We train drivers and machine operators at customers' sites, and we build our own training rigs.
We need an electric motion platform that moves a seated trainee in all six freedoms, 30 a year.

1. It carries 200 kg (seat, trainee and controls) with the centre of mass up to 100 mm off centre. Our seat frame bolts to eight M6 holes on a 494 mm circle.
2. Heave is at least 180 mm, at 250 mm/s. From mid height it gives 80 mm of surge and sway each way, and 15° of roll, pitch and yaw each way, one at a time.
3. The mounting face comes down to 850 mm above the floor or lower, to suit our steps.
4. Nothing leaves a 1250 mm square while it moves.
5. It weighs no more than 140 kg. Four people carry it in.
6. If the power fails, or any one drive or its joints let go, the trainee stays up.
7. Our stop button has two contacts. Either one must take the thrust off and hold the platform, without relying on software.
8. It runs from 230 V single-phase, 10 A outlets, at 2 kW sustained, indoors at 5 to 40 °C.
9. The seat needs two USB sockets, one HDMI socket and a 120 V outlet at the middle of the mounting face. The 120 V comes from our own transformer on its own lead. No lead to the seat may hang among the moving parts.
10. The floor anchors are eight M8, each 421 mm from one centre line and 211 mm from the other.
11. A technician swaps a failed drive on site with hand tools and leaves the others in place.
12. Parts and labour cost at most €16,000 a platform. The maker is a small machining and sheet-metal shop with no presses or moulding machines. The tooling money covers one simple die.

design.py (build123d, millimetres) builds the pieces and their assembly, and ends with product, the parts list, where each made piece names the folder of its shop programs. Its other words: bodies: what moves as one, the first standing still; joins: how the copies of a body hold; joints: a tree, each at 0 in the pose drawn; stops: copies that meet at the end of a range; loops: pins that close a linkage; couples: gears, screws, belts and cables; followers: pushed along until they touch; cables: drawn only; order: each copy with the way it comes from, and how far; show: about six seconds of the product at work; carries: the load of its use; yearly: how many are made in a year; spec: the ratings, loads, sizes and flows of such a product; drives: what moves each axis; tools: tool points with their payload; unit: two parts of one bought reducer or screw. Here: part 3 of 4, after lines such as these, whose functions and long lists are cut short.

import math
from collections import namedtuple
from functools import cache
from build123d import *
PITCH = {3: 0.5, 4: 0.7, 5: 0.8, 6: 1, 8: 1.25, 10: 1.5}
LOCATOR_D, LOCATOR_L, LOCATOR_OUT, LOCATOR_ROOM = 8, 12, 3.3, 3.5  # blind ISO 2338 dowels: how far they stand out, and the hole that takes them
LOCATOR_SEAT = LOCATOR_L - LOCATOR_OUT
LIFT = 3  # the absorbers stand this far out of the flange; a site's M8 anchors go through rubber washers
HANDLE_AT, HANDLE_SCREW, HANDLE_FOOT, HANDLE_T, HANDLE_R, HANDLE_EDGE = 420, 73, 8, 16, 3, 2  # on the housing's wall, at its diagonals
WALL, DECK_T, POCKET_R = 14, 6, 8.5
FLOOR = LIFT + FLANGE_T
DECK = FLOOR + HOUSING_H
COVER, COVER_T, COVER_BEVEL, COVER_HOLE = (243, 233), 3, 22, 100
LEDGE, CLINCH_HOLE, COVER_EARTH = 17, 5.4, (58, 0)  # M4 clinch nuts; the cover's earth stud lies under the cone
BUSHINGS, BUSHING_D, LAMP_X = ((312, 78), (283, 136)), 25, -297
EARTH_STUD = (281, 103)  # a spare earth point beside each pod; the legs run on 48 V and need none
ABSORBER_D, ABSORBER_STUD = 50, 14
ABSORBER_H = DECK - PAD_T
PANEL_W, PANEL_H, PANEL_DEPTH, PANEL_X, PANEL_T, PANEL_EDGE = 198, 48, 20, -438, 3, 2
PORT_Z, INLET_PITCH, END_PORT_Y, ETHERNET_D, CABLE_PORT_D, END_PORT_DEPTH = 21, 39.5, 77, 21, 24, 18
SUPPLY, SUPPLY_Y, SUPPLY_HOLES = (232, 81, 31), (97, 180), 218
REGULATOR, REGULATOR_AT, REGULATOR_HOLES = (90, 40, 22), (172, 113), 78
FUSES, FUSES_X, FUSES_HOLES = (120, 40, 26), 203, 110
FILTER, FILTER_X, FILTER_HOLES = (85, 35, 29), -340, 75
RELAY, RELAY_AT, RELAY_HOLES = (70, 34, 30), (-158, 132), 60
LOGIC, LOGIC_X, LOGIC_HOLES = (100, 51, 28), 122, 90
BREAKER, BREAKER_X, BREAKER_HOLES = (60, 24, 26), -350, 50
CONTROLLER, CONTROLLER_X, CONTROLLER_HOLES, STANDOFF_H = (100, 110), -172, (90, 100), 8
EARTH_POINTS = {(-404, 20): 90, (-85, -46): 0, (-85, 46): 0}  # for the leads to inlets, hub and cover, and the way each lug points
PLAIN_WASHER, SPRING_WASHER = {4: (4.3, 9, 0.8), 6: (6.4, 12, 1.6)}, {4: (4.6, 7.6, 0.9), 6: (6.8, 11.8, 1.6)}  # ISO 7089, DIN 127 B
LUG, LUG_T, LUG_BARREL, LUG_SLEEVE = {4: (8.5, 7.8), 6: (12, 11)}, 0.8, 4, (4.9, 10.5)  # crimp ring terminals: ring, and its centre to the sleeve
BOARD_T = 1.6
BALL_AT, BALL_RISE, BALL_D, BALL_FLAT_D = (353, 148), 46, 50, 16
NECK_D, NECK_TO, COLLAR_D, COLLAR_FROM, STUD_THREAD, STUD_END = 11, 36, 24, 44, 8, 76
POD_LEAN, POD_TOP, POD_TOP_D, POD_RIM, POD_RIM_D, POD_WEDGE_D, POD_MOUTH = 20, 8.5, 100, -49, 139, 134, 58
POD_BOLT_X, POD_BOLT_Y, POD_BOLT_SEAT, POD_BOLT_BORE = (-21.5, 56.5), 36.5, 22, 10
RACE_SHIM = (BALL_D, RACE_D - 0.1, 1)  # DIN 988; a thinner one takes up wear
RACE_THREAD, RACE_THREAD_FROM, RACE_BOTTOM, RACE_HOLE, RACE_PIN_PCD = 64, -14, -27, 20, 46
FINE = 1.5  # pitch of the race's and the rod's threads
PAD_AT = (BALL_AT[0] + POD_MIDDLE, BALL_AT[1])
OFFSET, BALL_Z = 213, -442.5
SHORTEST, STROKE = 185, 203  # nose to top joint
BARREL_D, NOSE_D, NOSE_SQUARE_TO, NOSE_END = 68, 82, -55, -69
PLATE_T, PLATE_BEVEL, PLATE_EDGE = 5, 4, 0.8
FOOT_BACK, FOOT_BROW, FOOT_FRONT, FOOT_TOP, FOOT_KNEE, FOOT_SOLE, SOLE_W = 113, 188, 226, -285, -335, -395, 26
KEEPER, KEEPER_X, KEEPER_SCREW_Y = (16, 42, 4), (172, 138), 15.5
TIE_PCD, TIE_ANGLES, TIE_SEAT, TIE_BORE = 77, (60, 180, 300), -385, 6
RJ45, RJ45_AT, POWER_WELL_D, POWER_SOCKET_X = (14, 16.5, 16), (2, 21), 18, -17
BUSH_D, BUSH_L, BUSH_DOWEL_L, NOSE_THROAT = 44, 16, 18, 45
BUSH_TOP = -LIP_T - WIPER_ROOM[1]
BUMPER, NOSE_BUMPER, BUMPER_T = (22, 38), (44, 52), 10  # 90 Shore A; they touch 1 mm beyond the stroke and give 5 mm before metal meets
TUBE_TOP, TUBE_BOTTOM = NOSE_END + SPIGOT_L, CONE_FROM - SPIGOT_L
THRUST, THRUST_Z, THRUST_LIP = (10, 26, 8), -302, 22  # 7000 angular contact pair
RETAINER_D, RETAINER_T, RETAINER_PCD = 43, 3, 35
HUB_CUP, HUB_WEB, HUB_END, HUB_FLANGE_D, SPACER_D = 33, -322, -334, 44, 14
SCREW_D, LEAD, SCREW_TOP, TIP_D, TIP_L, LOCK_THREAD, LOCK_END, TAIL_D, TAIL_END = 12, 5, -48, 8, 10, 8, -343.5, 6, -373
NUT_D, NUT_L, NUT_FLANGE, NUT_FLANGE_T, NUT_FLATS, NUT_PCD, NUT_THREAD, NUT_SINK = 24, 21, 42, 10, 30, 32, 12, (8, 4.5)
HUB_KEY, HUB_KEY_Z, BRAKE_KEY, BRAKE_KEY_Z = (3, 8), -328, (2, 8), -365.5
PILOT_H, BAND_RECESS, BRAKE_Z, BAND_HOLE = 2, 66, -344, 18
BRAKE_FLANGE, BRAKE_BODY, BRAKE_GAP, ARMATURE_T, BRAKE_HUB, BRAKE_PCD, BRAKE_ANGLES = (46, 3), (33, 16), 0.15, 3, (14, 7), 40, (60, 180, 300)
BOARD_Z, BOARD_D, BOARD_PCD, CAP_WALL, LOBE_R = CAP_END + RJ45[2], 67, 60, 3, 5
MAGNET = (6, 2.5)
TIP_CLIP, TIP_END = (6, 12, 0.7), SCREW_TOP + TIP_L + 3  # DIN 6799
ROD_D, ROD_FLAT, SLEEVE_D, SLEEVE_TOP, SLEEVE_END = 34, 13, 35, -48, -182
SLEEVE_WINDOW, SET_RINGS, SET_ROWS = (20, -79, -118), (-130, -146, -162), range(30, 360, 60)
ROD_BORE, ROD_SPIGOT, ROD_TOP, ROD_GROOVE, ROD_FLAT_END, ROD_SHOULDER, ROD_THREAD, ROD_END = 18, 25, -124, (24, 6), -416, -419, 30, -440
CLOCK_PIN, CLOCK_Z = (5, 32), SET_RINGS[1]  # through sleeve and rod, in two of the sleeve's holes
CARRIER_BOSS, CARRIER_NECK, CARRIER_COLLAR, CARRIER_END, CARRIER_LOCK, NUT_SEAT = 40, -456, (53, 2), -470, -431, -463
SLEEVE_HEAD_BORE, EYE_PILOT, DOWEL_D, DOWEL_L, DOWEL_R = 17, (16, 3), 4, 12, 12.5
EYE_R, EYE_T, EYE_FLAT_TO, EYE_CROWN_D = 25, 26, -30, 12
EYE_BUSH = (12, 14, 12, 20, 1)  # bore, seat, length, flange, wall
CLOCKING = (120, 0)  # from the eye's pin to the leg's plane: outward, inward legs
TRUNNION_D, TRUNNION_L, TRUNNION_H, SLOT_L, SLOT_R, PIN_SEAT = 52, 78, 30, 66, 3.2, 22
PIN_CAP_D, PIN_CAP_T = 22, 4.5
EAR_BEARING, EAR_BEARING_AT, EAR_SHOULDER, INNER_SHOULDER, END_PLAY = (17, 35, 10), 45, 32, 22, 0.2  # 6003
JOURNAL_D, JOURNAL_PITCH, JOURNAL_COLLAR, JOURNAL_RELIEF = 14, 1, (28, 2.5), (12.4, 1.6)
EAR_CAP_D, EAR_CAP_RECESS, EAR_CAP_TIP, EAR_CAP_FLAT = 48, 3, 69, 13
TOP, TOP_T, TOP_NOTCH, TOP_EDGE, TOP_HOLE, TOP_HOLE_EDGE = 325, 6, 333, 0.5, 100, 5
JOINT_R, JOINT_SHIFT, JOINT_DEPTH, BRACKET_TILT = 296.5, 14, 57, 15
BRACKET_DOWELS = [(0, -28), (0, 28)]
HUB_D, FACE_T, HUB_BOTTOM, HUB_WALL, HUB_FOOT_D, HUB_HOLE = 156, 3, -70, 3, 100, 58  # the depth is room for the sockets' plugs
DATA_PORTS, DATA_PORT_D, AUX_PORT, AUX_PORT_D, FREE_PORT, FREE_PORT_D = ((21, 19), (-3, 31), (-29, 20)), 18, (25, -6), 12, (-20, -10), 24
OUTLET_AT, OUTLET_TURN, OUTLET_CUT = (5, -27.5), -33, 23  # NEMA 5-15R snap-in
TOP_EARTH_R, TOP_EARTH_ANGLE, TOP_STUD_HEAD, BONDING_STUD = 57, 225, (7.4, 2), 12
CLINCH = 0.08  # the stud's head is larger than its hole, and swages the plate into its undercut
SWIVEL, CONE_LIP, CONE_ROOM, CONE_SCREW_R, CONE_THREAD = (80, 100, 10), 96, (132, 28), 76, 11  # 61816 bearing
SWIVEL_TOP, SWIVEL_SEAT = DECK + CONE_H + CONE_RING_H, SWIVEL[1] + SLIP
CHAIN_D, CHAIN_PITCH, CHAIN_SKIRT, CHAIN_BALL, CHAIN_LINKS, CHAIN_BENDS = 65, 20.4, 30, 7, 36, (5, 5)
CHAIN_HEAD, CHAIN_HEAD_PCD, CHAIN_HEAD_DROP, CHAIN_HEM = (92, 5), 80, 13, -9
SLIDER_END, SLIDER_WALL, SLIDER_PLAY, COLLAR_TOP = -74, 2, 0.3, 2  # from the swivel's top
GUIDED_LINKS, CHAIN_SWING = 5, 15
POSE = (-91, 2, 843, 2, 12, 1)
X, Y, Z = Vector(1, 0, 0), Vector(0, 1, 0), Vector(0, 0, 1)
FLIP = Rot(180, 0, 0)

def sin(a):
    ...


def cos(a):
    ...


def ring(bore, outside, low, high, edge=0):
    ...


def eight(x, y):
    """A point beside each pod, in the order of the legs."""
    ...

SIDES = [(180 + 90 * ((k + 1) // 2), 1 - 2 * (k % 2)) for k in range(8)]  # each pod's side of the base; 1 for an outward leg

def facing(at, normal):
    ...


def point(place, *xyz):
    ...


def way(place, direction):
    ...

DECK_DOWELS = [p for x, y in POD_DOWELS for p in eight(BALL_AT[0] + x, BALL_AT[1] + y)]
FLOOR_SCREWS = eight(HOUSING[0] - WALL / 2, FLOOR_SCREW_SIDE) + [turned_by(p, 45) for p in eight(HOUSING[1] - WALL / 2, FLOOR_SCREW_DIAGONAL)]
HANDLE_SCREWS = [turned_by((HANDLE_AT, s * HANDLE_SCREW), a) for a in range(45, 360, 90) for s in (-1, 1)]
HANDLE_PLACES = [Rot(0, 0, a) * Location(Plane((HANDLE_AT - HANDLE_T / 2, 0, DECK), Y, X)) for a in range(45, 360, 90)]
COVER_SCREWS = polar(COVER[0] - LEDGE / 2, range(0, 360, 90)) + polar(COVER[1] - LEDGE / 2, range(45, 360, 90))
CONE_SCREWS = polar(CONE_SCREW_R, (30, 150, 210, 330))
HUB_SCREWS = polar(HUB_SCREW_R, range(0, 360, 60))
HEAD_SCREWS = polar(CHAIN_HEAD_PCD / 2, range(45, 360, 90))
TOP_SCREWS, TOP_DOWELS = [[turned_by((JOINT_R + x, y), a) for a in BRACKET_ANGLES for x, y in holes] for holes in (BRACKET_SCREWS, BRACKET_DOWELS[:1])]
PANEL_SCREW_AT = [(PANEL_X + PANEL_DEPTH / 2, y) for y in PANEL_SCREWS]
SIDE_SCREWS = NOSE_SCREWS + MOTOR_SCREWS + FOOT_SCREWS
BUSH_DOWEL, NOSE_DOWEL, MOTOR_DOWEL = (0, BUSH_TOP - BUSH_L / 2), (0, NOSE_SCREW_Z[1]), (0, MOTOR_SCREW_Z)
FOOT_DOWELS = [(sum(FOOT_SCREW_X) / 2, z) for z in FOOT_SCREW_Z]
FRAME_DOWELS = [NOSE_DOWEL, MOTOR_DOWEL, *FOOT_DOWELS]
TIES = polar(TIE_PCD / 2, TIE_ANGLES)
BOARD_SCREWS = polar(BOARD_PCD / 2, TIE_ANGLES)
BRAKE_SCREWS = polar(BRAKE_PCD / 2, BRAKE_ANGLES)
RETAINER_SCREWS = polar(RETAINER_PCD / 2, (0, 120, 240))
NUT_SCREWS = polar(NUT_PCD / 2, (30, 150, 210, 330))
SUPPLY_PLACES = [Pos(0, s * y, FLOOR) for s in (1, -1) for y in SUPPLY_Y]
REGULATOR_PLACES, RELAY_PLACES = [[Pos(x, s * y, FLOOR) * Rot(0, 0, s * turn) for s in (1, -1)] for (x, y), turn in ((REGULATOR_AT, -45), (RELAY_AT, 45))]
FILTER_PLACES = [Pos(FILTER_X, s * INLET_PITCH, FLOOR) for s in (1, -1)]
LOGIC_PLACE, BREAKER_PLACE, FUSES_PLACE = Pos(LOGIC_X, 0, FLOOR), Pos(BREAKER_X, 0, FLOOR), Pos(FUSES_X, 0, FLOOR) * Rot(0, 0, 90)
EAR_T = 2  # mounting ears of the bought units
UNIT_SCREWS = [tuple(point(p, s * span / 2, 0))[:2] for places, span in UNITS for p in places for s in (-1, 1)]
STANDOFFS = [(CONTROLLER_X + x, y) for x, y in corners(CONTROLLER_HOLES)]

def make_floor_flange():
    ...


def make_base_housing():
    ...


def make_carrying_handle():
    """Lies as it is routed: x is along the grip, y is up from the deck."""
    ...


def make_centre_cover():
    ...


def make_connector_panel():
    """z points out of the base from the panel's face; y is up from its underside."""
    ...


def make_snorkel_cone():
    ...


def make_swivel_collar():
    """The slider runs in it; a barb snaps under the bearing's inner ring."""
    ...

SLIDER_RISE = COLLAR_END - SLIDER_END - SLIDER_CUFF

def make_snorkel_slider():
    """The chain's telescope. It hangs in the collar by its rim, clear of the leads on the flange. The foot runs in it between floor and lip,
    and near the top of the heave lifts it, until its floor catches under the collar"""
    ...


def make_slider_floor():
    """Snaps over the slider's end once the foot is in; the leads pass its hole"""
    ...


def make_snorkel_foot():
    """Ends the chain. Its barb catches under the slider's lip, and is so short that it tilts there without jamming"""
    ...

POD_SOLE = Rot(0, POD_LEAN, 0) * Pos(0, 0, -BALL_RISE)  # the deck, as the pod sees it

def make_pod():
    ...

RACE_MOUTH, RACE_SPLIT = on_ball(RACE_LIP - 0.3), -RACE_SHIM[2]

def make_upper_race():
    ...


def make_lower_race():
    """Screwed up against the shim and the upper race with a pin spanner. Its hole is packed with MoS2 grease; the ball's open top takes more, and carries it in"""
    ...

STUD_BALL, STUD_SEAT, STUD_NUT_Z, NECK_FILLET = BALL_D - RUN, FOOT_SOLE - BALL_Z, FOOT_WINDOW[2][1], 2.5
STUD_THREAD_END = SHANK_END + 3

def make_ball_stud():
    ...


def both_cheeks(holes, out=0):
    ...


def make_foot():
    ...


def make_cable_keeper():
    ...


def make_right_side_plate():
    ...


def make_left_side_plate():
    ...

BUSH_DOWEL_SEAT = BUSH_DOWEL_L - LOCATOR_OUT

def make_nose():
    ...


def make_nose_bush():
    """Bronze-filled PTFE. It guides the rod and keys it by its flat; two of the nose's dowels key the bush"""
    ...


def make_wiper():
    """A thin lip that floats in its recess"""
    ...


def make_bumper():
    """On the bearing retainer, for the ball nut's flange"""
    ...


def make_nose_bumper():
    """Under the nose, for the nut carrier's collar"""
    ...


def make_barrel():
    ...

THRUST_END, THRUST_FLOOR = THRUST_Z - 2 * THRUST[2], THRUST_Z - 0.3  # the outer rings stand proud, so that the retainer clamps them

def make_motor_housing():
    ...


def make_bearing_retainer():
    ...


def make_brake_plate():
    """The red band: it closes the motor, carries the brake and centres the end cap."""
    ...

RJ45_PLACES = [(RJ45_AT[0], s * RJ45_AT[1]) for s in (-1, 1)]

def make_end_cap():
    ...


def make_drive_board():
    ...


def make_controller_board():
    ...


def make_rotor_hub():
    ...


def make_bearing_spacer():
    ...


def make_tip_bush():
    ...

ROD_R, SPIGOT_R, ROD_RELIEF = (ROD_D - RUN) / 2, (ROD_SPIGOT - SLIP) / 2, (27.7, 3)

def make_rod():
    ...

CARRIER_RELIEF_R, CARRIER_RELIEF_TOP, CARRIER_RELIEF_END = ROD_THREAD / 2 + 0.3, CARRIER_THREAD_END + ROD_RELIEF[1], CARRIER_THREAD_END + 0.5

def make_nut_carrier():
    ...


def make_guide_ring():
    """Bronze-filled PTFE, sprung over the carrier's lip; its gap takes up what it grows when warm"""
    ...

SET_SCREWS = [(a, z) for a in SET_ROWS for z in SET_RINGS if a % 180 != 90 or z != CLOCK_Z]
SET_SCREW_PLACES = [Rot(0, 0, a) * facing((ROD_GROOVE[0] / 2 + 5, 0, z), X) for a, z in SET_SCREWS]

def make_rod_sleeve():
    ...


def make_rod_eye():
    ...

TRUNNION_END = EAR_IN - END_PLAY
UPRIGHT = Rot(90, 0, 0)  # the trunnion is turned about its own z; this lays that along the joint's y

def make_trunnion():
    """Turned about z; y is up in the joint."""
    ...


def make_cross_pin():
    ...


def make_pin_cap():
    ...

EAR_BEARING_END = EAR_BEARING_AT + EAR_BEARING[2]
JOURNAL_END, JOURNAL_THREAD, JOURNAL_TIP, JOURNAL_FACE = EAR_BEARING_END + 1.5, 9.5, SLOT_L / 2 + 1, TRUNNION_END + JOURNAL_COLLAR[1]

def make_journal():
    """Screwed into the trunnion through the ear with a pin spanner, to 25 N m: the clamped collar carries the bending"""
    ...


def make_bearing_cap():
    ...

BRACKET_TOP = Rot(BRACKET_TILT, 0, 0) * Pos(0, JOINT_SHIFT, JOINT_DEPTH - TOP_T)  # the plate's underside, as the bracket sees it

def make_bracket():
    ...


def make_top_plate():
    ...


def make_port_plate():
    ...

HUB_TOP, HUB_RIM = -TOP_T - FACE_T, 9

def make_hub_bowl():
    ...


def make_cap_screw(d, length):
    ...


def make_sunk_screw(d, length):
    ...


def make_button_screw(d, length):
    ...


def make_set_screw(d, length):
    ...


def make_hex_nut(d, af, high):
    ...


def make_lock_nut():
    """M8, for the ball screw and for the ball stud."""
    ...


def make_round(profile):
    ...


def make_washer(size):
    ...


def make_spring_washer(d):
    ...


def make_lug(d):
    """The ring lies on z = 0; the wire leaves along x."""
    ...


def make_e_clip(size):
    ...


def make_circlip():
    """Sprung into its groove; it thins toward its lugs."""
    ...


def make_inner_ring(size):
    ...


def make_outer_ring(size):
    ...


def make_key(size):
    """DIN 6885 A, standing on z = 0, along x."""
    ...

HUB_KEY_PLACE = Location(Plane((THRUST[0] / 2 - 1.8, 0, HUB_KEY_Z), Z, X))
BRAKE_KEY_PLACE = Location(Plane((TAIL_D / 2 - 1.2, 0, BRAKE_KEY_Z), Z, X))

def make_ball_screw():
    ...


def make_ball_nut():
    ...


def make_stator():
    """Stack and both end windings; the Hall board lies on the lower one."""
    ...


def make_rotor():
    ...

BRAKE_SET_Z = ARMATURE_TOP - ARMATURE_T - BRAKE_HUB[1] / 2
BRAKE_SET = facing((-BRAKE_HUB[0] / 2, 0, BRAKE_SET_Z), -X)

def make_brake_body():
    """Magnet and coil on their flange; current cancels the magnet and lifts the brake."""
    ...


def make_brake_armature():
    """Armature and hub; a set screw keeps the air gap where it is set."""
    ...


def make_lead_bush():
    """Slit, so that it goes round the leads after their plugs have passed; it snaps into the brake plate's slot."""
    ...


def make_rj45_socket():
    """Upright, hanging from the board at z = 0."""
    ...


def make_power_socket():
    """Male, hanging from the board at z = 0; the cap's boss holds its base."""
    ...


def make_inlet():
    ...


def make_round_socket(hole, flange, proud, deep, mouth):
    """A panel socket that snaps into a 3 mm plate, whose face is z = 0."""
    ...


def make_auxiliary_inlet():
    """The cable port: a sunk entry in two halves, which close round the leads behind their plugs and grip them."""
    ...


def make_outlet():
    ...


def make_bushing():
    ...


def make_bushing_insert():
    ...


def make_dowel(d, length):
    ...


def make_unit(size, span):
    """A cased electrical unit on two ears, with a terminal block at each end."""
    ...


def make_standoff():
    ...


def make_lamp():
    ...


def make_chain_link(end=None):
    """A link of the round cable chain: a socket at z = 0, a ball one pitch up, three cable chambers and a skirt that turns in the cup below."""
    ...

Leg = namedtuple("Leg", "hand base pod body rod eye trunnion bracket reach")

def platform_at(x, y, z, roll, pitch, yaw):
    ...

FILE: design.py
def legs_for(pose):
    """Where each leg lies. The eye's pin stays square to rod and trunnion, and so sets the leg's turn about its rod."""
    legs = []
    for side, hand in SIDES:
        base = Rot(0, 0, side)
        pod = base * Pos(BALL_AT[0], hand * BALL_AT[1], DECK + BALL_RISE) * Rot(0, -POD_LEAN, 0)
        bracket = platform_at(*pose) * Rot(0, 0, side + hand * 67.5) * Pos(JOINT_R, -hand * JOINT_SHIFT, -JOINT_DEPTH) * Rot(0, 0, 90 - 90 * hand) * Rot(-BRACKET_TILT, 0, 0)
        ball, joint, axis, clocking = pod.position, bracket.position, way(bracket, Y) * hand, CLOCKING[hand < 0]
        rod = (joint - ball).normalized()
        for _ in range(40):
            pin = axis.cross(rod).normalized()
            toward_ball = pin * cos(clocking) + rod.cross(pin) * sin(clocking)
            rod = (joint - ball + toward_ball * OFFSET).normalized()
        body = Location(Plane(ball - toward_ball * OFFSET - rod * BALL_Z, toward_ball, rod))
        legs.append(Leg(hand, base, pod, body, Location(Plane(joint, toward_ball, rod)), Location(Plane(joint, pin, rod)), Location(Plane(joint, pin, pin.cross(axis))), bracket, (joint - body.position).length))
    return legs


def chain_for(head):
    """The snorkel's links: straight up from the cone, then an S into the hub."""
    goal = head.position
    aside, bearing = math.hypot(goal.X, goal.Y), math.degrees(math.atan2(goal.Y, goal.X))
    out, back = CHAIN_BENDS

    def laid(bend):
        places = [Rot(0, 0, bearing)]
        for turn in [0] * (CHAIN_LINKS - out - back - 1) + [bend] * out + [-bend] * back + [0]:
            places.append(places[-1] * Pos(0, 0, CHAIN_PITCH) * Rot(0, turn, 0))
        return places

    bend = 12
    for _ in range(30):
        end = laid(bend)[-1].position
        bend *= aside / math.hypot(end.X, end.Y)
    places = laid(bend)
    return [Pos(0, 0, goal.Z - places[-1].position.Z) * p for p in places[:-1]]


PLATFORM = platform_at(*POSE)
LEGS = legs_for(POSE)
CHAIN_HEAD_PLACE = PLATFORM * Pos(0, 0, HUB_BOTTOM - CHAIN_HEAD_DROP) * Rot(0, 0, 180)
CHAIN = chain_for(CHAIN_HEAD_PLACE)
PANEL = Location(Plane((PANEL_X, 0, FLOOR), -Y, -X))
PORTS, UP = PLATFORM * Pos(0, 0, -TOP_T), way(PLATFORM, Z)
ON_EARS = [facing((0, 0, 0), s * Y) for s in (-1, 1)]
ON_PIN = [facing((0, 0, 0), s * X) for s in (-1, 1)]
CHEEK_PLACES = [Location(Plane((0, s * BARREL_D / 2, 0), X, s * Y)) for s in (-1, 1)]
THRUST_PLACES = [Pos(0, 0, THRUST_END + k * THRUST[2]) for k in (0, 1)]
BASE_LUGS = [Pos(*p, FLOOR + PLAIN_WASHER[6][2]) * Rot(0, 0, a) for p, a in EARTH_POINTS.items()]
PLATE_STUDS = [Pos(*COVER_EARTH, DECK) * Rot(0, 0, -90) * FLIP, PORTS * Rot(0, 0, TOP_EARTH_ANGLE) * Pos(TOP_EARTH_R, 0) * Rot(0, 180, 0)]  # in cover and top plate
COVER_LUG, HUB_LUG = PLATE_LUGS = [stud * Pos(0, 0, thick + PLAIN_WASHER[4][2]) for stud, thick in zip(PLATE_STUDS, (COVER_T, FACE_T))]


def on(frame, piece, *places):
    """Copies of a piece on every leg, leg by leg."""
    return [getattr(leg, frame) * place * piece for leg in LEGS for place in places or [Location()]]


def at(piece, points, z, turn=Location()):
    return [Pos(*p, z) * turn * piece for p in points]


def spots(points, z, turn=Location()):
    return [Pos(*p, z) * turn for p in points]


if __name__ == "__main__":
    keeper, keeper_screw, link, rj45 = make_cable_keeper(), make_sunk_screw(3, 10), make_chain_link(), make_rj45_socket()
    pod_screw, inlet, data_port, top_screw = make_cap_screw(5, 35), make_inlet(), make_round_socket(DATA_PORT_D, 24, 4, 22, (5.5, 13)), make_sunk_screw(5, 16)
    supply, regulator = make_unit(SUPPLY, SUPPLY_HOLES), make_unit(REGULATOR, REGULATOR_HOLES)
    mains_filter, relay, stud = make_unit(FILTER, FILTER_HOLES), make_unit(RELAY, RELAY_HOLES), make_ball_stud()
    flush_stud, stud_nut = make_round([(0, BONDING_STUD), (2, BONDING_STUD, 0.45), (2, 0), (0, 0)]), make_hex_nut(4, 7, 3.2)

    hidden_stud = make_round([(0, BONDING_STUD), (2, BONDING_STUD, 0.45), (2, 0), ((TOP_STUD_HEAD[0] + CLINCH) / 2, 0), ((TOP_STUD_HEAD[0] + CLINCH) / 2, -TOP_STUD_HEAD[1], 0.3), (0, -TOP_STUD_HEAD[1])])
    locator, lock_nut, handle = make_dowel(LOCATOR_D, LOCATOR_L), make_lock_nut(), make_carrying_handle()
    insert, hub_screw, head_screw = make_round(ring(3, 4, -6, 0)), make_sunk_screw(3, 16), make_button_screw(4, 8)
    bore, seat, length, flange, wall = EYE_BUSH
    eye_bush = make_round([(bore / 2, wall, 0.4), (flange / 2, wall), (flange / 2, 0), (seat / 2, 0), (seat / 2, wall - length, 0.3), (bore / 2, wall - length)])
    absorber = make_round([(0, ABSORBER_H + ABSORBER_STUD), (5, ABSORBER_H + ABSORBER_STUD, 1), (5, ABSORBER_H), (ABSORBER_D / 2, ABSORBER_H), (ABSORBER_D / 2, 0, 2), (0, 0)])
    assembly = Compound(children=[
        Pos(0, 0, LIFT) * make_floor_flange(),  # Floor flange-1
        Pos(0, 0, FLOOR) * make_base_housing(),  # Base housing-1
        *at(make_sunk_screw(6, 20), FLOOR_SCREWS, LIFT, FLIP),  # Floor screw
        *at(absorber, eight(*PAD_AT), 0),  # Shock absorber
        Pos(0, 0, DECK - COVER_T) * make_centre_cover(),  # Centre cover-1
        *at(make_sunk_screw(4, 8), COVER_SCREWS, DECK),  # Cover screw
        *at(make_round([(2, 2), (3.95, 2), (3.95, 0), (CLINCH_HOLE / 2, 0), (CLINCH_HOLE / 2, -0.9), (2, -0.9)]), COVER_SCREWS, DECK - DECK_T, FLIP),  # Cover nut
        PANEL * make_connector_panel(),  # Connector panel-1
        *at(make_sunk_screw(4, 12), PANEL_SCREW_AT, LIFT, FLIP),  # Panel screw
        *[PANEL * Pos(k * INLET_PITCH, PORT_Z) * inlet for k in (-1, 0, 1)],  # Mains inlet
        PANEL * Pos(-END_PORT_Y, PORT_Z) * make_round_socket(ETHERNET_D, 32, 16, END_PORT_DEPTH, (11.8, 9)),  # Ethernet socket-1
        PANEL * Pos(END_PORT_Y, PORT_Z) * make_auxiliary_inlet(),  # Auxiliary inlet-1
        *at(make_bushing(), [p for b in BUSHINGS for p in eight(*b)], DECK),  # Cable bushing
        *at(make_bushing_insert(), [p for b in BUSHINGS for p in eight(*b)], DECK),  # Bushing insert
        *at(locator, DECK_DOWELS, DECK - LOCATOR_SEAT),  # Pod dowel
        *at(make_button_screw(8, 10), eight(*EARTH_STUD), DECK),  # Earth stud
        *at(make_hex_nut(8, 13, 4), eight(*EARTH_STUD), DECK - DECK_T, FLIP),  # Earth stud nut
        *[place * handle for place in HANDLE_PLACES],  # Carrying handle
        *at(make_button_screw(6, 20), HANDLE_SCREWS, DECK + HANDLE_FOOT),  # Handle screw
        Pos(LAMP_X, 0, DECK - DECK_T - 1) * make_lamp(),  # Status lamp-1
        *[place * supply for place in SUPPLY_PLACES],  # Drive supply
        *[place * regulator for place in REGULATOR_PLACES],  # Shunt regulator
        *[place * mains_filter for place in FILTER_PLACES],  # Mains filter
        *[place * relay for place in RELAY_PLACES],  # Stop contactor
        LOGIC_PLACE * make_unit(LOGIC, LOGIC_HOLES),  # Logic supply-1
        BREAKER_PLACE * make_unit(BREAKER, BREAKER_HOLES),  # Accessory breaker-1
        FUSES_PLACE * make_unit(FUSES, FUSES_HOLES),  # Fuse block-1
        *at(head_screw, UNIT_SCREWS, FLOOR + EAR_T),  # Unit screw
        *at(make_washer(PLAIN_WASHER[6]), EARTH_POINTS, FLOOR),  # Earth washer
        *[place * make_lug(6) for place in BASE_LUGS],  # Earth lug
        *[place * Pos(0, 0, LUG_T) * make_spring_washer(6) for place in BASE_LUGS],  # Earth lock washer
        *[place * Pos(0, 0, LUG_T + SPRING_WASHER[6][2]) * make_button_screw(6, 10) for place in BASE_LUGS],  # Earth screw
        *at(make_standoff(), STANDOFFS, FLOOR),  # Standoff
        Pos(CONTROLLER_X, 0, FLOOR + STANDOFF_H) * make_controller_board(),  # Controller board-1
        *at(make_button_screw(3, 6), STANDOFFS, FLOOR + STANDOFF_H + BOARD_T),  # Controller screw
        Pos(0, 0, DECK) * make_snorkel_cone(),  # Snorkel cone-1
        *at(make_cap_screw(5, 12), CONE_SCREWS, DECK - COVER_T, FLIP),  # Cone screw
        Pos(0, 0, SWIVEL_TOP - SWIVEL[2]) * make_outer_ring(SWIVEL),  # Swivel outer ring-1
        Pos(0, 0, SWIVEL_TOP - SWIVEL[2]) * make_inner_ring(SWIVEL),  # Swivel inner ring-1
        Pos(0, 0, SWIVEL_TOP) * make_swivel_collar(),  # Swivel collar-1
        Pos(0, 0, SWIVEL_TOP) * make_snorkel_slider(),  # Snorkel slider-1
        Pos(0, 0, SWIVEL_TOP + SLIDER_END) * make_slider_floor(),  # Slider floor-1
        CHAIN[0] * make_snorkel_foot(),  # Snorkel foot-1
        *[place * link for place in CHAIN[1:]],  # Snorkel link
        CHAIN_HEAD_PLACE * make_chain_link("head"),  # Snorkel head-1

        *on("pod", make_pod()),  # Pod
        *on("pod", pod_screw, *[POD_SOLE * Pos(x, y, POD_BOLT_SEAT) for x in POD_BOLT_X for y in (-POD_BOLT_Y, POD_BOLT_Y)]),  # Pod screw
        *on("pod", make_upper_race()),  # Upper race
        *on("pod", make_washer(RACE_SHIM), Pos(0, 0, RACE_SPLIT)),  # Race shim
        *on("pod", make_lower_race()),  # Lower race
        *on("body", stud, Pos(OFFSET, 0, BALL_Z)),  # Ball stud
        *on("body", lock_nut, Pos(OFFSET, 0, STUD_NUT_Z) * Rot(0, 0, 30)),  # Stud nut
        *on("body", make_foot()),  # Foot
        *[leg.body * Pos(KEEPER_X[leg.hand < 0], 0, FOOT_TOP) * keeper for leg in LEGS],  # Cable keeper
        *[leg.body * Pos(KEEPER_X[leg.hand < 0], s * KEEPER_SCREW_Y, FOOT_TOP + KEEPER[2]) * keeper_screw for leg in LEGS for s in (-1, 1)],  # Keeper screw
        *on("body", make_right_side_plate(), CHEEK_PLACES[0]),  # Right side plate
        *on("body", make_left_side_plate(), CHEEK_PLACES[1]),  # Left side plate
        *on("body", make_cap_screw(5, 14), *both_cheeks(SIDE_SCREWS, PLATE_T)),  # Side screw
        *on("body", locator, *both_cheeks(FRAME_DOWELS, -LOCATOR_SEAT)),  # Frame dowel

        *on("body", make_nose()),  # Nose
        *on("body", make_wiper(), Pos(0, 0, BUSH_TOP)),  # Wiper
        *on("body", make_nose_bush()),  # Nose bush
        *on("body", make_dowel(LOCATOR_D, BUSH_DOWEL_L), *both_cheeks([BUSH_DOWEL], -BUSH_DOWEL_SEAT)),  # Bush dowel
        *on("body", make_nose_bumper(), Pos(0, 0, TUBE_TOP - BUMPER_T)),  # Nose bumper
        *on("body", make_bumper(), Pos(0, 0, THRUST_Z + RETAINER_T)),  # Bumper
        *on("body", make_barrel()),  # Barrel
        *on("body", make_motor_housing()),  # Motor housing
        *on("body", make_outer_ring(THRUST), *THRUST_PLACES),  # Thrust outer ring
        *on("body", make_inner_ring(THRUST), *THRUST_PLACES),  # Thrust inner ring
        *on("body", make_bearing_retainer(), Pos(0, 0, THRUST_Z)),  # Bearing retainer
        *on("body", make_sunk_screw(3, 10), *spots(RETAINER_SCREWS, THRUST_Z + RETAINER_T)),  # Retainer screw
        *on("body", make_stator()),  # Stator
        *on("body", make_rotor()),  # Rotor
        *on("body", make_rotor_hub()),  # Rotor hub
        *on("body", make_bearing_spacer()),  # Bearing spacer
        *on("body", make_key(HUB_KEY), HUB_KEY_PLACE),  # Hub key
        *on("body", lock_nut, Pos(0, 0, HUB_END) * FLIP),  # Lock nut
        *on("body", make_ball_screw()),  # Ball screw
        *on("body", make_tip_bush()),  # Tip bush
        *on("body", make_e_clip(TIP_CLIP), Pos(0, 0, SCREW_TOP + TIP_L)),  # Tip clip
        *on("body", make_brake_plate()),  # Brake plate
        *on("body", make_lead_bush()),  # Lead bush
        *on("body", make_brake_body()),  # Brake body
        *on("body", make_brake_armature()),  # Brake armature
        *on("body", make_set_screw(3, 4), BRAKE_SET),  # Brake set screw
        *on("body", make_key(BRAKE_KEY), BRAKE_KEY_PLACE),  # Brake key
        *on("body", make_cap_screw(3, 8), *spots(BRAKE_SCREWS, BRAKE_Z - BRAKE_FLANGE[1], FLIP)),  # Brake screw
        *on("body", make_round(ring(0, MAGNET[0], 0, MAGNET[1], 0.2)), Pos(0, 0, TAIL_END) * FLIP),  # Encoder magnet
        *on("body", make_drive_board(), Pos(0, 0, BOARD_Z)),  # Drive board
        *on("body", rj45, *spots(RJ45_PLACES, BOARD_Z)),  # Bus socket
        *on("body", make_power_socket(), Pos(POWER_SOCKET_X, 0, BOARD_Z)),  # Power socket
        *on("body", make_button_screw(3, 6), *spots(BOARD_SCREWS, BOARD_Z + BOARD_T)),  # Board screw
        *on("body", make_end_cap()),  # End cap
        *on("body", make_cap_screw(3, 50), *spots(TIES, TIE_SEAT, FLIP)),  # Tie screw

        *on("rod", make_ball_nut(), Pos(0, 0, NUT_SEAT)),  # Ball nut
        *on("rod", make_cap_screw(4, 16), *spots(NUT_SCREWS, NUT_SEAT - NUT_FLANGE_T + NUT_SINK[1], FLIP)),  # Nut screw
        *on("rod", make_nut_carrier()),  # Nut carrier
        *on("rod", make_set_screw(4, 5), facing((ROD_THREAD / 2 + 5, 0, CARRIER_LOCK), X)),  # Carrier lock screw
        *on("rod", make_guide_ring()),  # Guide ring
        *on("rod", make_rod()),  # Rod
        *on("rod", make_rod_sleeve()),  # Rod sleeve
        *on("rod", make_set_screw(5, 5), *SET_SCREW_PLACES),  # Sleeve screw
        *on("rod", make_dowel(*CLOCK_PIN), facing((0, -CLOCK_PIN[1] / 2, CLOCK_Z), Y)),  # Clock pin
        *on("rod", make_cap_screw(10, 50), Pos(0, 0, SLEEVE_WINDOW[1]) * FLIP),  # Eye screw
        *on("eye", make_dowel(DOWEL_D, DOWEL_L), Pos(0, DOWEL_R, SLEEVE_TOP - DOWEL_L / 2)),  # Eye dowel
        *on("eye", make_rod_eye()),  # Rod eye
        *on("eye", eye_bush, *[p * Pos(0, 0, EYE_T / 2) for p in ON_PIN]),  # Eye bush
        *on("trunnion", make_trunnion(), UPRIGHT),  # Trunnion
        *on("trunnion", make_cross_pin(), ON_PIN[1]),  # Cross pin
        *on("trunnion", make_pin_cap(), *[p * Pos(0, 0, PIN_SEAT) for p in ON_PIN]),  # Pin cap
        *on("trunnion", top_screw, *[p * Pos(0, 0, PIN_SEAT + PIN_CAP_T) for p in ON_PIN]),  # Pin screw
        *on("trunnion", make_journal(), *ON_EARS),  # Journal
        *on("trunnion", make_inner_ring(EAR_BEARING), *[p * Pos(0, 0, EAR_BEARING_AT) for p in ON_EARS]),  # Ear inner ring
        *on("trunnion", make_outer_ring(EAR_BEARING), *[p * Pos(0, 0, EAR_BEARING_AT) for p in ON_EARS]),  # Ear outer ring
        *on("trunnion", make_bearing_cap(), *ON_EARS),  # Bearing cap
        *on("trunnion", make_sunk_screw(5, 20), *[p * Pos(0, 0, EAR_CAP_TIP) for p in ON_EARS]),  # Bearing cap screw
        *on("bracket", make_bracket()),  # Bracket
        *on("bracket", make_circlip(), *[p * Pos(0, 0, EAR_BEARING_END) for p in ON_EARS]),  # Ear circlip
        *on("bracket", locator, *[BRACKET_TOP * Pos(*p, -LOCATOR_SEAT) for p in BRACKET_DOWELS]),  # Bracket dowel

        PLATFORM * make_top_plate(),  # Top plate-1
        *[PLATFORM * Pos(*p) * top_screw for p in TOP_SCREWS],  # Top screw
        PLATFORM * Pos(0, 0, HUB_TOP) * make_port_plate(),  # Port plate-1
        PLATFORM * make_hub_bowl(),  # Hub bowl-1
        *[PLATFORM * Pos(*p, HUB_TOP) * insert for p in HUB_SCREWS],  # Hub insert
        *[PLATFORM * Pos(*p) * hub_screw for p in HUB_SCREWS],  # Hub screw
        *[PLATFORM * Pos(*p, HUB_BOTTOM + HUB_WALL) * head_screw for p in HEAD_SCREWS],  # Snorkel screw
        *[PORTS * Pos(*p) * data_port for p in DATA_PORTS[:2]],  # USB socket
        PORTS * Pos(*DATA_PORTS[2]) * make_round_socket(DATA_PORT_D, 24, 4, 22, (5, 14)),  # HDMI socket-1
        PORTS * Pos(*AUX_PORT) * make_round_socket(AUX_PORT_D, 17, 9, 14, (6, 6)),  # Auxiliary socket-1
        PORTS * Pos(*OUTLET_AT) * Rot(0, 0, OUTLET_TURN) * make_outlet(),  # Accessory outlet-1
        PLATE_STUDS[0] * flush_stud,  # Bonding stud-1
        PLATE_STUDS[1] * hidden_stud,  # Top bonding stud-1
        *[place * Pos(0, 0, -PLAIN_WASHER[4][2]) * make_washer(PLAIN_WASHER[4]) for place in PLATE_LUGS],  # Bonding washer
        *[place * make_lug(4) for place in PLATE_LUGS],  # Bonding lug
        *[place * Pos(0, 0, LUG_T) * make_spring_washer(4) for place in PLATE_LUGS],  # Bonding lock washer
        *[place * Pos(0, 0, LUG_T + SPRING_WASHER[4][2]) * stud_nut for place in PLATE_LUGS],  # Bonding nut
    ])


# ================================================================ product
GREY, ORANGE, FILLED_PTFE, ALUMINIUM, STAINLESS = "#45484c paint", "#c8701e paint", "#6a5238 plastic", "aluminium 6061-T6", "stainless steel"
MOTOR, BRAKE, BALL_SCREW = "frameless torque motor 70 x 10, bore 40, 0.75 N m, 48 V, Hall sensors", "permanent-magnet holding brake 1.5 N m, shut without current, 24 V 6 W, bore 6, 46 x 26", "ball screw and nut 12 x 5, thread 250 long, with a collar, 6.6 kN"
THRUST_BEARING, SWIVEL_BEARING, ROUND_CHAIN = "angular contact ball bearing 7000, 10 x 26 x 8", "thin section bearing 80 x 100 x 10, radial, 15 kN", "round ball-jointed cable chain 65, pitch 20.4, three chambers"
MOTOR_TORQUE, MOTOR_PEAK, MOTOR_RPM, SCREW_EFFICIENCY = 0.75, 2.1, 3480, 0.9
THRUST_PER_NM = 2000 * math.pi / LEAD * SCREW_EFFICIENCY
NUMBERS = range(1, len(LEGS) + 1)


def made(name, material=ALUMINIUM, finish=GREY, **more):
    return {name: {"folder": name.lower().replace(" ", "_"), "material": material, "finish": finish, **more}}


def bought(name, what, finish=STAINLESS, material=None, grams=None, **more):
    return {name: {"bought": what, "finish": finish, **({"material": material, "grams": grams} if material else {}), **more}}


def thread(male, d, start, end, pitch=None, at=(0, 0)):
    return {"male": male, "d": d, "pitch": pitch or PITCH[d], "from": [*at, start], "to": [*at, end]}


PIECES = {
    **made("Floor flange"), **made("Base housing"), **made("Carrying handle"), **made("Centre cover", "aluminium 5052-H32"), **made("Connector panel"), **made("Snorkel cone"),
    **made("Swivel collar", "acetal (POM)", "#3a3c40 plastic"), **made("Snorkel slider", "PA12", "#38393c plastic"),
    **made("Slider floor", "PA12", "#38393c plastic"), **made("Snorkel foot", "PA12", "#38393c plastic"),
    **made("Pod", threads=[thread(False, RACE_THREAD, RACE_BOTTOM - 2, RACE_THREAD_FROM, FINE)]),
    **made("Upper race", "phosphor bronze", "bronze"),
    **made("Lower race", "phosphor bronze", "bronze", threads=[thread(True, RACE_THREAD, RACE_BOTTOM, RACE_THREAD_FROM - 1, FINE)]),
    **made("Ball stud", "stainless steel 420", "chrome", threads=[thread(True, STUD_THREAD, STUD_END, STUD_THREAD_END)]),
    **made("Foot"), **made("Cable keeper"), **made("Right side plate", finish=ORANGE), **made("Left side plate", finish=ORANGE),
    **made("Nose"), **made("Wiper", "rubber NBR", "black rubber"), **made("Nose bush", "PTFE", FILLED_PTFE),
    **made("Bumper", "rubber NBR", "black rubber"), **made("Nose bumper", "rubber NBR", "black rubber"),
    **made("Barrel"), **made("Motor housing", "aluminium 6063-T6"), **made("Brake plate", finish="#b01828 paint"), **made("End cap", "aluminium 6063-T6"),
    **made("Bearing retainer", "steel C45", "blackened steel"), **made("Rotor hub", "steel C45", "blackened steel"), **made("Bearing spacer", "steel C45", "blackened steel"),
    **made("Tip bush", "acetal (POM)", "white plastic"), **made("Guide ring", "PTFE", FILLED_PTFE),
    **made("Nut carrier", "aluminium 7075-T6", "aluminium", threads=[thread(False, ROD_THREAD, ROD_SHOULDER, CARRIER_RELIEF_TOP, FINE)]),
    **made("Rod", "stainless steel 304", "chrome", threads=[thread(True, ROD_THREAD, ROD_END, ROD_SHOULDER - ROD_RELIEF[1], FINE)]),
    **made("Rod sleeve", finish="aluminium"), **made("Rod eye", "aluminium 7075-T6", "aluminium"), **made("Cross pin", "stainless steel 303", STAINLESS),
    **made("Trunnion", "aluminium 7075-T6", "aluminium", threads=[thread(False, JOURNAL_D, s * TRUNNION_END, s * SLOT_L / 2, JOURNAL_PITCH) for s in (-1, 1)]),
    **made("Journal", "stainless steel 303", STAINLESS, threads=[thread(True, JOURNAL_D, JOURNAL_TIP, TRUNNION_END - JOURNAL_RELIEF[1], JOURNAL_PITCH)]),
    **made("Pin cap", finish="aluminium"), **made("Bearing cap", finish="polished aluminium"), **made("Bracket"),
    **made("Top plate", finish=ORANGE), **made("Port plate", "aluminium 5052-H32"), **made("Hub bowl", "PA12", "#45484c plastic"),
    **made("Drive board", "FR4", "green"), **made("Controller board", "FR4", "green"),

    **bought("Floor screw", "ISO10642 M6x20"), **bought("Handle screw", "ISO7380 M6x20"), **bought("Panel screw", "ISO10642 M4x12"), **bought("Cover screw", "ISO10642 M4x8", GREY), **bought("Cover nut", "CLINCH M4"),
    **bought("Earth stud", "ISO7380 M8x10", "blackened steel"), **bought("Earth stud nut", "ISO4035 M8"), **bought("Earth screw", "ISO7380 M6x10"), **bought("Earth washer", "ISO7089 M6"),
    **bought("Bonding stud", "STUD M4x12"), **bought("Bonding washer", "ISO7089 M4"), **bought("Bonding nut", "ISO4032 M4"), **bought("Tip clip", "DIN6799 6", "blackened steel"),
    **bought("Top bonding stud", "concealed-head clinch stud M4 x 12, for a blind hole 7.4 x 2", STAINLESS, "stainless steel", 1.8, threads=[thread(True, 4, BONDING_STUD, 0)]),
    **bought("Pod dowel", "ISO2338 8x12"), **bought("Frame dowel", "ISO2338 8x12"), **bought("Bracket dowel", "ISO2338 8x12"), **bought("Bush dowel", "ISO2338 8x18"),
    **bought("Clock pin", "ISO2338 5x32", "blackened steel"), **bought("Stud nut", "ISO10511 M8"), **bought("Race shim", "shim ring 50 x 62 x 1, steel, DIN 988", "steel", "steel strip, cold rolled", 8.3),
    **bought("Earth lug", "insulated ring lug for M6, 2.5 mm2", "tin", "copper, tinned", 1.15), **bought("Bonding lug", "insulated ring lug for M4, 2.5 mm2", "tin", "copper, tinned", 0.83),
    **bought("Earth lock washer", "spring lock washer M6, DIN 127 B, 6.1 x 11.8 x 1.6", "zinc steel", "zinc steel", 0.86),
    **bought("Bonding lock washer", "spring lock washer M4, DIN 127 B, 4.1 x 7.6 x 0.9", "zinc steel", "zinc steel", 0.2),
    **bought("Ear circlip", "bore circlip DIN 472 35 x 1.5, groove 37 x 1.6", "blackened spring steel", "spring steel", 3.3, flexible=True),
    **bought("Unit screw", "ISO7380 M4x8"), **bought("Controller screw", "ISO7380 M3x6"), **bought("Cone screw", "ISO4762 M5x12"),
    **bought("Pod screw", "ISO4762 M5x35", "blackened steel"), **bought("Keeper screw", "ISO10642 M3x10"), **bought("Side screw", "ISO4762 M5x14"),
    **bought("Retainer screw", "ISO10642 M3x10"), **bought("Lock nut", "ISO10511 M8x1"), **bought("Brake screw", "ISO4762 M3x8"), **bought("Brake set screw", "ISO4026 M3x4"), **bought("Board screw", "ISO7380 M3x6"),
    **bought("Tie screw", "ISO4762 M3x50", "blackened steel"), **bought("Nut screw", "ISO4762 M4x16"), **bought("Carrier lock screw", "ISO4026 M4x5"),
    **bought("Sleeve screw", "ISO4026 M5x5", "blackened steel"), **bought("Eye screw", "ISO4762 M10x50", "blackened steel"), **bought("Eye dowel", "ISO2338 4x12"),
    **bought("Pin screw", "ISO10642 M5x16"), **bought("Bearing cap screw", "ISO10642 M5x20"), **bought("Top screw", "ISO10642 M5x16"),
    **bought("Hub insert", "INSERT M3x6", "brass"), **bought("Hub screw", "ISO10642 M3x16"), **bought("Snorkel screw", "ISO7380 M4x8"),
    **bought("Encoder magnet", "MAGNET 6x2.5", "nickel"), **bought("Status lamp", "LED 5", "#40d040 plastic"),
    **bought("Ear inner ring", "BEARING 6003", "steel"), **bought("Ear outer ring", "BEARING 6003", "steel"),
    **bought("Thrust inner ring", THRUST_BEARING, "steel", "bearing steel", 5), **bought("Thrust outer ring", THRUST_BEARING, "steel", "bearing steel", 14),
    **bought("Swivel inner ring", SWIVEL_BEARING, "#8a2430 paint", "bearing steel", 55),
    **bought("Swivel outer ring", SWIVEL_BEARING, "blackened steel", "bearing steel", 95),
    **bought("Eye bush", "flanged composite bush 12 x 14 x 12, flange 20", "steel", "steel, ptfe lined", 4.9),
    **bought("Hub key", "parallel key DIN6885 A 3 x 3 x 8, steel C45", "steel", "steel", 0.5), **bought("Brake key", "parallel key DIN6885 A 2 x 2 x 8, steel C45", "steel", "steel", 0.25),
    **bought("Stator", MOTOR, "copper", "laminated silicon steel, potted copper", 195), **bought("Rotor", MOTOR, "nickel", "steel ring with neodymium magnets", 72),
    **bought("Brake body", BRAKE, "blackened steel", "steel", 105), **bought("Lead bush", "slit snap bush for a slot 16 x 8, 5 mm wall", "black plastic", "PA66", 0.3),
    **bought("Brake armature", BRAKE, "steel", "steel", 26, threads=[{**thread(False, 3, 0, 0), "from": [-BRAKE_HUB[0] / 2, 0, BRAKE_SET_Z], "to": [-TAIL_D / 2, 0, BRAKE_SET_Z]}]),
    **bought("Ball screw", BALL_SCREW, "steel", "hardened steel", 250, threads=[thread(True, LOCK_THREAD, HUB_END + 0.5, LOCK_END, 1)]), **bought("Ball nut", BALL_SCREW, "steel", "hardened steel", 115),
    **bought("Bus socket", "RJ45 socket, upright, shielded, for a board", "nickel", "PBT and brass", 4),
    **bought("Power socket", "M12 power inlet, male, L-coded, 16 A a pin, for a board", "black plastic", "PA and brass", 5),  # its M12 x 1 takes the cable's coupling nut
    **bought("Shock absorber", "rubber buffer foot 50 x 30 M10, one stud 14 mm", "black rubber", "rubber on steel", 105, threads=[thread(True, 10, ABSORBER_H, ABSORBER_H + ABSORBER_STUD)]),
    **bought("Cable bushing", "cable bushing M25 x 1.5 for leads with plugs", "#55585c plastic", "PA6", 5, threads=[thread(True, BUSHING_D, 0, -8, FINE)]),
    **bought("Bushing insert", "slit gripping insert for an M25 bushing, cables 5 to 6", "black rubber", "rubber NBR", 2.7),
    **bought("Standoff", "brass board pillar M3 x 8, stud 6", "brass", "brass", 1.7, threads=[thread(True, 3, 0, -6), thread(False, 3, STANDOFF_H, STANDOFF_H - 6)]),

    **bought("Mains inlet", "IEC appliance inlet C14, 10 A, snap-in, 3 mm panel", "black plastic", "PA66", 11),
    **bought("Ethernet socket", "round RJ45 panel socket, snap-in, 21 mm hole", "#707378 plastic", "PA66", 14),
    **bought("Auxiliary inlet", "split cable entry for five leads with plugs, sunk, snap-in, 24 mm hole", "black plastic", "PA66", 5),
    **bought("USB socket", "round USB-A panel socket, snap-in, 18 mm hole", "#45484c plastic", "PA66", 7), **bought("HDMI socket", "round HDMI panel socket, snap-in, 18 mm hole", "#45484c plastic", "PA66", 8),
    **bought("Auxiliary socket", "round four-pole panel socket, snap-in, 12 mm hole, 24 V 2 A", "nickel", "brass", 9),
    **bought("Accessory outlet", "NEMA 5-15R outlet, shuttered, snap-in, 125 V 15 A", "#55585c plastic", "PA66", 12),  # its tabs and the inlets' take fully insulated receptacles
    **bought("Drive supply", "flat fanless power supply 90-264 V AC to 48 V 500 W, 10.5 A, 150 % for 5 s, current sharing, 232 x 81 x 31", "aluminium", "aluminium case", 900),
    **bought("Shunt regulator", "shunt regulator for 48 V, set to 52 V, 150 W, 1200 W for 2 s, with its braking resistor", "black paint", "aluminium case", 160),
    **bought("Fuse block", "DC distribution block 58 V 80 A, with eight 20 A and two 3 A blade fuses", "black plastic", "PA66 and copper", 150),
    **bought("Mains filter", "mains filter 250 V 10 A with a self-resetting breaker in the live core", "zinc steel", "steel case", 140),
    **bought("Stop contactor", "two-pole contactor 250 V 16 A, coil 24 V, with a forced 60 V 3 A auxiliary contact and a mirror contact", "grey plastic", "PA66", 110),
    **bought("Accessory breaker", "two-pole breaker 125 V 6 A with 6 mA ground-fault trip and cut-off above 140 V, resets when unplugged", "black plastic", "PA66", 45),
    **bought("Logic supply", "enclosed power supply 90-264 V AC to 24 V 25 W, 1.1 A", "zinc steel", "steel case", 170),
    **bought("Snorkel link", ROUND_CHAIN, "#38393c plastic", "PA6", 19),
    **bought("Snorkel head", "mounting flange for the round cable chain 65, four brass M4 inserts", "#38393c plastic", "PA6", 30, threads=[thread(False, 4, CHAIN_HEAD_DROP, CHAIN_HEAD_DROP - CHAIN_HEAD[1], at=p) for p in HEAD_SCREWS]),
}

# what each leg has, by the body that it moves with
CYLINDER = {"Ball stud": 1, "Stud nut": 1, "Foot": 1, "Cable keeper": 1, "Keeper screw": 2, "Right side plate": 1, "Left side plate": 1, "Side screw": 2 * len(SIDE_SCREWS), "Nose": 1, "Wiper": 1, "Nose bush": 1,
            "Frame dowel": 2 * len(FRAME_DOWELS), "Bush dowel": 2, "Nose bumper": 1, "Bumper": 1,
            "Barrel": 1, "Motor housing": 1, "Thrust outer ring": 2, "Bearing retainer": 1, "Retainer screw": 3, "Stator": 1, "Brake plate": 1, "Lead bush": 1, "Brake body": 1, "Brake screw": 3,
            "Drive board": 1, "Bus socket": 2, "Power socket": 1, "Board screw": 3, "End cap": 1, "Tie screw": 3}
SPINDLE = {"Thrust inner ring": 2, "Rotor": 1, "Rotor hub": 1, "Bearing spacer": 1, "Hub key": 1, "Lock nut": 1, "Ball screw": 1, "Tip bush": 1, "Tip clip": 1, "Brake armature": 1, "Brake set screw": 1, "Brake key": 1, "Encoder magnet": 1}
RAM = {"Ball nut": 1, "Nut screw": 4, "Nut carrier": 1, "Carrier lock screw": 1, "Guide ring": 1, "Rod": 1, "Rod sleeve": 1, "Sleeve screw": len(SET_SCREWS), "Clock pin": 1, "Eye screw": 1, "Eye dowel": 1, "Rod eye": 1, "Eye bush": 2}
CROSS = {"Trunnion": 1, "Cross pin": 1, "Pin cap": 2, "Pin screw": 2, "Journal": 2, "Ear inner ring": 2, "Bearing cap": 2, "Bearing cap screw": 2}
YOKE = {"Bracket": 1, "Ear outer ring": 2, "Ear circlip": 2, "Bracket dowel": 2}
PER_LEG = {**CYLINDER, **SPINDLE, **RAM, **CROSS, **YOKE, "Pod": 1, "Pod screw": 4, "Upper race": 1, "Race shim": 1, "Lower race": 1}
BONDING = ("Bonding washer", "Bonding lug", "Bonding lock washer", "Bonding nut")  # one set in the cover, one in the hub
ON_PLATFORM = {"Top plate": 1, "Top screw": len(TOP_SCREWS), "Top bonding stud": 1, "Port plate": 1, "Hub bowl": 1, "Hub insert": 6, "Hub screw": 6, "Snorkel screw": 4, "Snorkel head": 1,
               "USB socket": 2, "HDMI socket": 1, "Auxiliary socket": 1, "Accessory outlet": 1}


def copies(name, count, first=1):
    return [f"{name}-{k}" for k in range(first, first + count)]


def of(n, *names):
    return [c for name in names for c in copies(name, PER_LEG[name], (n - 1) * PER_LEG[name] + 1)]


def xyz(v):
    return [round(c, 4) for c in v]


def link_body(k):
    return "snorkel foot" if k < GUIDED_LINKS else "platform" if k == CHAIN_LINKS else f"snorkel link {k}"


BODIES = {"base": ["Floor flange-1", "Base housing-1"], "platform": [c for name, count in ON_PLATFORM.items() for c in copies(name, count)]
          + [f"{name}-2" for name in BONDING] + [c for n in NUMBERS for c in of(n, *YOKE)],
          **{f"{body} {n}": of(n, *names) for n in NUMBERS for body, names in (("cylinder", CYLINDER), ("spindle", SPINDLE), ("rod", RAM), ("trunnion", CROSS))},
          "swivel": ["Swivel inner ring-1", "Swivel collar-1"], "snorkel slider": ["Snorkel slider-1", "Slider floor-1"],
          "snorkel foot": ["Snorkel foot-1", *copies("Snorkel link", GUIDED_LINKS - 1)],
          **{link_body(k): [f"Snorkel link-{k}"] for k in range(GUIDED_LINKS, CHAIN_LINKS)}}


def leg_joins(n):
    def join(how, name, other):
        return [[c, others[k % len(others)], how] for others in [of(n, other)] for k, c in enumerate(of(n, name))]

    seats = [*of(n, "Nose", "Motor housing"), *of(n, "Foot") * len(FOOT_DOWELS)] * 2
    return [*join("press", "Nose bush", "Nose"), *join("snap", "Guide ring", "Nut carrier"), *join("press", "Eye bush", "Rod eye"),
            *[[dowel, seat, "press"] for dowel, seat in zip(of(n, "Frame dowel"), seats)], *join("press", "Bush dowel", "Nose"), *join("press", "Bracket dowel", "Bracket"), *join("press", "Clock pin", "Rod"),
            *join("press", "Eye dowel", "Rod eye"), *join("press", "Tip bush", "Ball screw"), *join("press", "Ear outer ring", "Bracket"),
            *join("glue", "Stator", "Motor housing"), *join("glue", "Rotor", "Rotor hub"), *join("glue", "Encoder magnet", "Ball screw"),
            *join("glue", "Nose bumper", "Nose"), *join("glue", "Bumper", "Bearing retainer"),
            *join("snap", "Ear circlip", "Bracket"), *join("snap", "Lead bush", "Brake plate"), *join("solder", "Bus socket", "Drive board"), *join("solder", "Power socket", "Drive board")]


JOINS = [*[j for n in NUMBERS for j in leg_joins(n)], *[[c, "Base housing-1", "press"] for c in (*copies("Cover nut", 8), *copies("Pod dowel", len(DECK_DOWELS)))],
         *[[*pair, "press"] for pair in zip(copies("Bushing insert", 16), copies("Cable bushing", 16))],
         *[[c, "Hub bowl-1", "press"] for c in copies("Hub insert", 6)],  # knurled, and melted in
         ["Bonding stud-1", "Centre cover-1", "press"], ["Top bonding stud-1", "Top plate-1", "press"], ["Snorkel link-1", "Snorkel foot-1", "snap"],
         ["Swivel outer ring-1", "Snorkel cone-1", "glue"], ["Swivel collar-1", "Swivel inner ring-1", "snap"], ["Slider floor-1", "Snorkel slider-1", "snap"], ["Status lamp-1", "Base housing-1", "glue"],
         *[[c, "Connector panel-1", "snap"] for c in (*copies("Mains inlet", 3), "Ethernet socket-1", "Auxiliary inlet-1")],
         *[[c, "Port plate-1", "snap"] for c in (*copies("USB socket", 2), "HDMI socket-1", "Auxiliary socket-1", "Accessory outlet-1")]]

BALL_TILT = 45
EYE_SWING, TRUNNION_SWING = 42, 50  # each with the other near its middle; at the eye's full swing the trunnion has 22 degrees


def joint(name, kind, parent, child, place, axis, span=None):
    return {"name": name, "type": kind, "on": parent, "moves": child, "at": xyz(place), "axis": xyz(axis), **({"range": list(span)} if span else {})}


def leg_joints(n, leg):
    """The first leg runs up from the base to the platform; the others hang from the platform, and their balls close the loops."""
    rod, pin, ears, centre = way(leg.body, Z), way(leg.eye, X), way(leg.bracket, Y), leg.eye.position
    eye, roll = way(leg.trunnion, Z).get_signed_angle(rod, pin), way(leg.bracket, Z).get_signed_angle(way(leg.trunnion, Z), ears)
    chain = [(f"leg {n}", "slide", f"cylinder {n}", f"rod {n}", leg.body.position, rod, (SHORTEST - leg.reach, SHORTEST + STROKE - leg.reach)),
             (f"eye {n}", "hinge", f"rod {n}", f"trunnion {n}", centre, -pin, (-EYE_SWING - eye, EYE_SWING - eye)),
             (f"trunnion {n}", "hinge", f"trunnion {n}", "platform", centre, -ears, (-TRUNNION_SWING - roll, TRUNNION_SWING - roll))]
    if n == 1:
        lean = BALL_TILT - rod.get_angle(way(leg.pod, Z))
        joints = [joint("ball 1", "ball", "base", "cylinder 1", leg.pod.position, rod, (-lean, lean)), *[joint(*j) for j in chain]]
    else:
        joints = [joint(name, kind, child, parent, place, -axis, span) for name, kind, parent, child, place, axis, span in reversed(chain)]
    return [*joints, joint(f"motor {n}", "hinge", f"cylinder {n}", f"spindle {n}", point(leg.body, 0, 0, THRUST_Z), rod)]


CHAIN_JOINTS = [*CHAIN, CHAIN_HEAD_PLACE]


def chain_joint(k):
    """The snorkel hangs from the platform, link by link; its foot runs in the slider."""
    swing = CHAIN_SWING + way(CHAIN_JOINTS[k], Z).get_angle(way(CHAIN_JOINTS[k - 1], Z))
    return joint(f"snorkel {k}", "ball", link_body(k), link_body(k - 1), CHAIN_JOINTS[k].position, way(CHAIN_JOINTS[k], Z), (-swing, swing))


JOINTS = [*[j for n, leg in zip(NUMBERS, LEGS) for j in leg_joints(n, leg)], joint("snorkel swivel", "hinge", "base", "swivel", (0, 0, SWIVEL_TOP), Z),
          joint("snorkel slider", "slide", "swivel", "snorkel slider", (0, 0, SWIVEL_TOP), Z, (0, SLIDER_RISE)),
          *[chain_joint(k) for k in range(CHAIN_LINKS, GUIDED_LINKS - 1, -1)]]
LOOPS = [*[{"between": [f"cylinder {n}", "base"], "at": xyz(LEGS[n - 1].pod.position), "type": "ball"} for n in NUMBERS[1:]],
         *[{"between": ["snorkel slider", "snorkel foot"], "at": xyz(CHAIN[k].position), "axis": xyz(X), "type": "slot", "along": xyz(Z)} for k in (1, GUIDED_LINKS - 1)]]


def put(names, come=None, travel=0, **more):
    return {"put": [names] if isinstance(names, str) else names, **({"from": xyz(come), "travel": round(travel)} if come else {}), **more}


def group(name, *steps):
    return {"group": name, "steps": list(steps)}
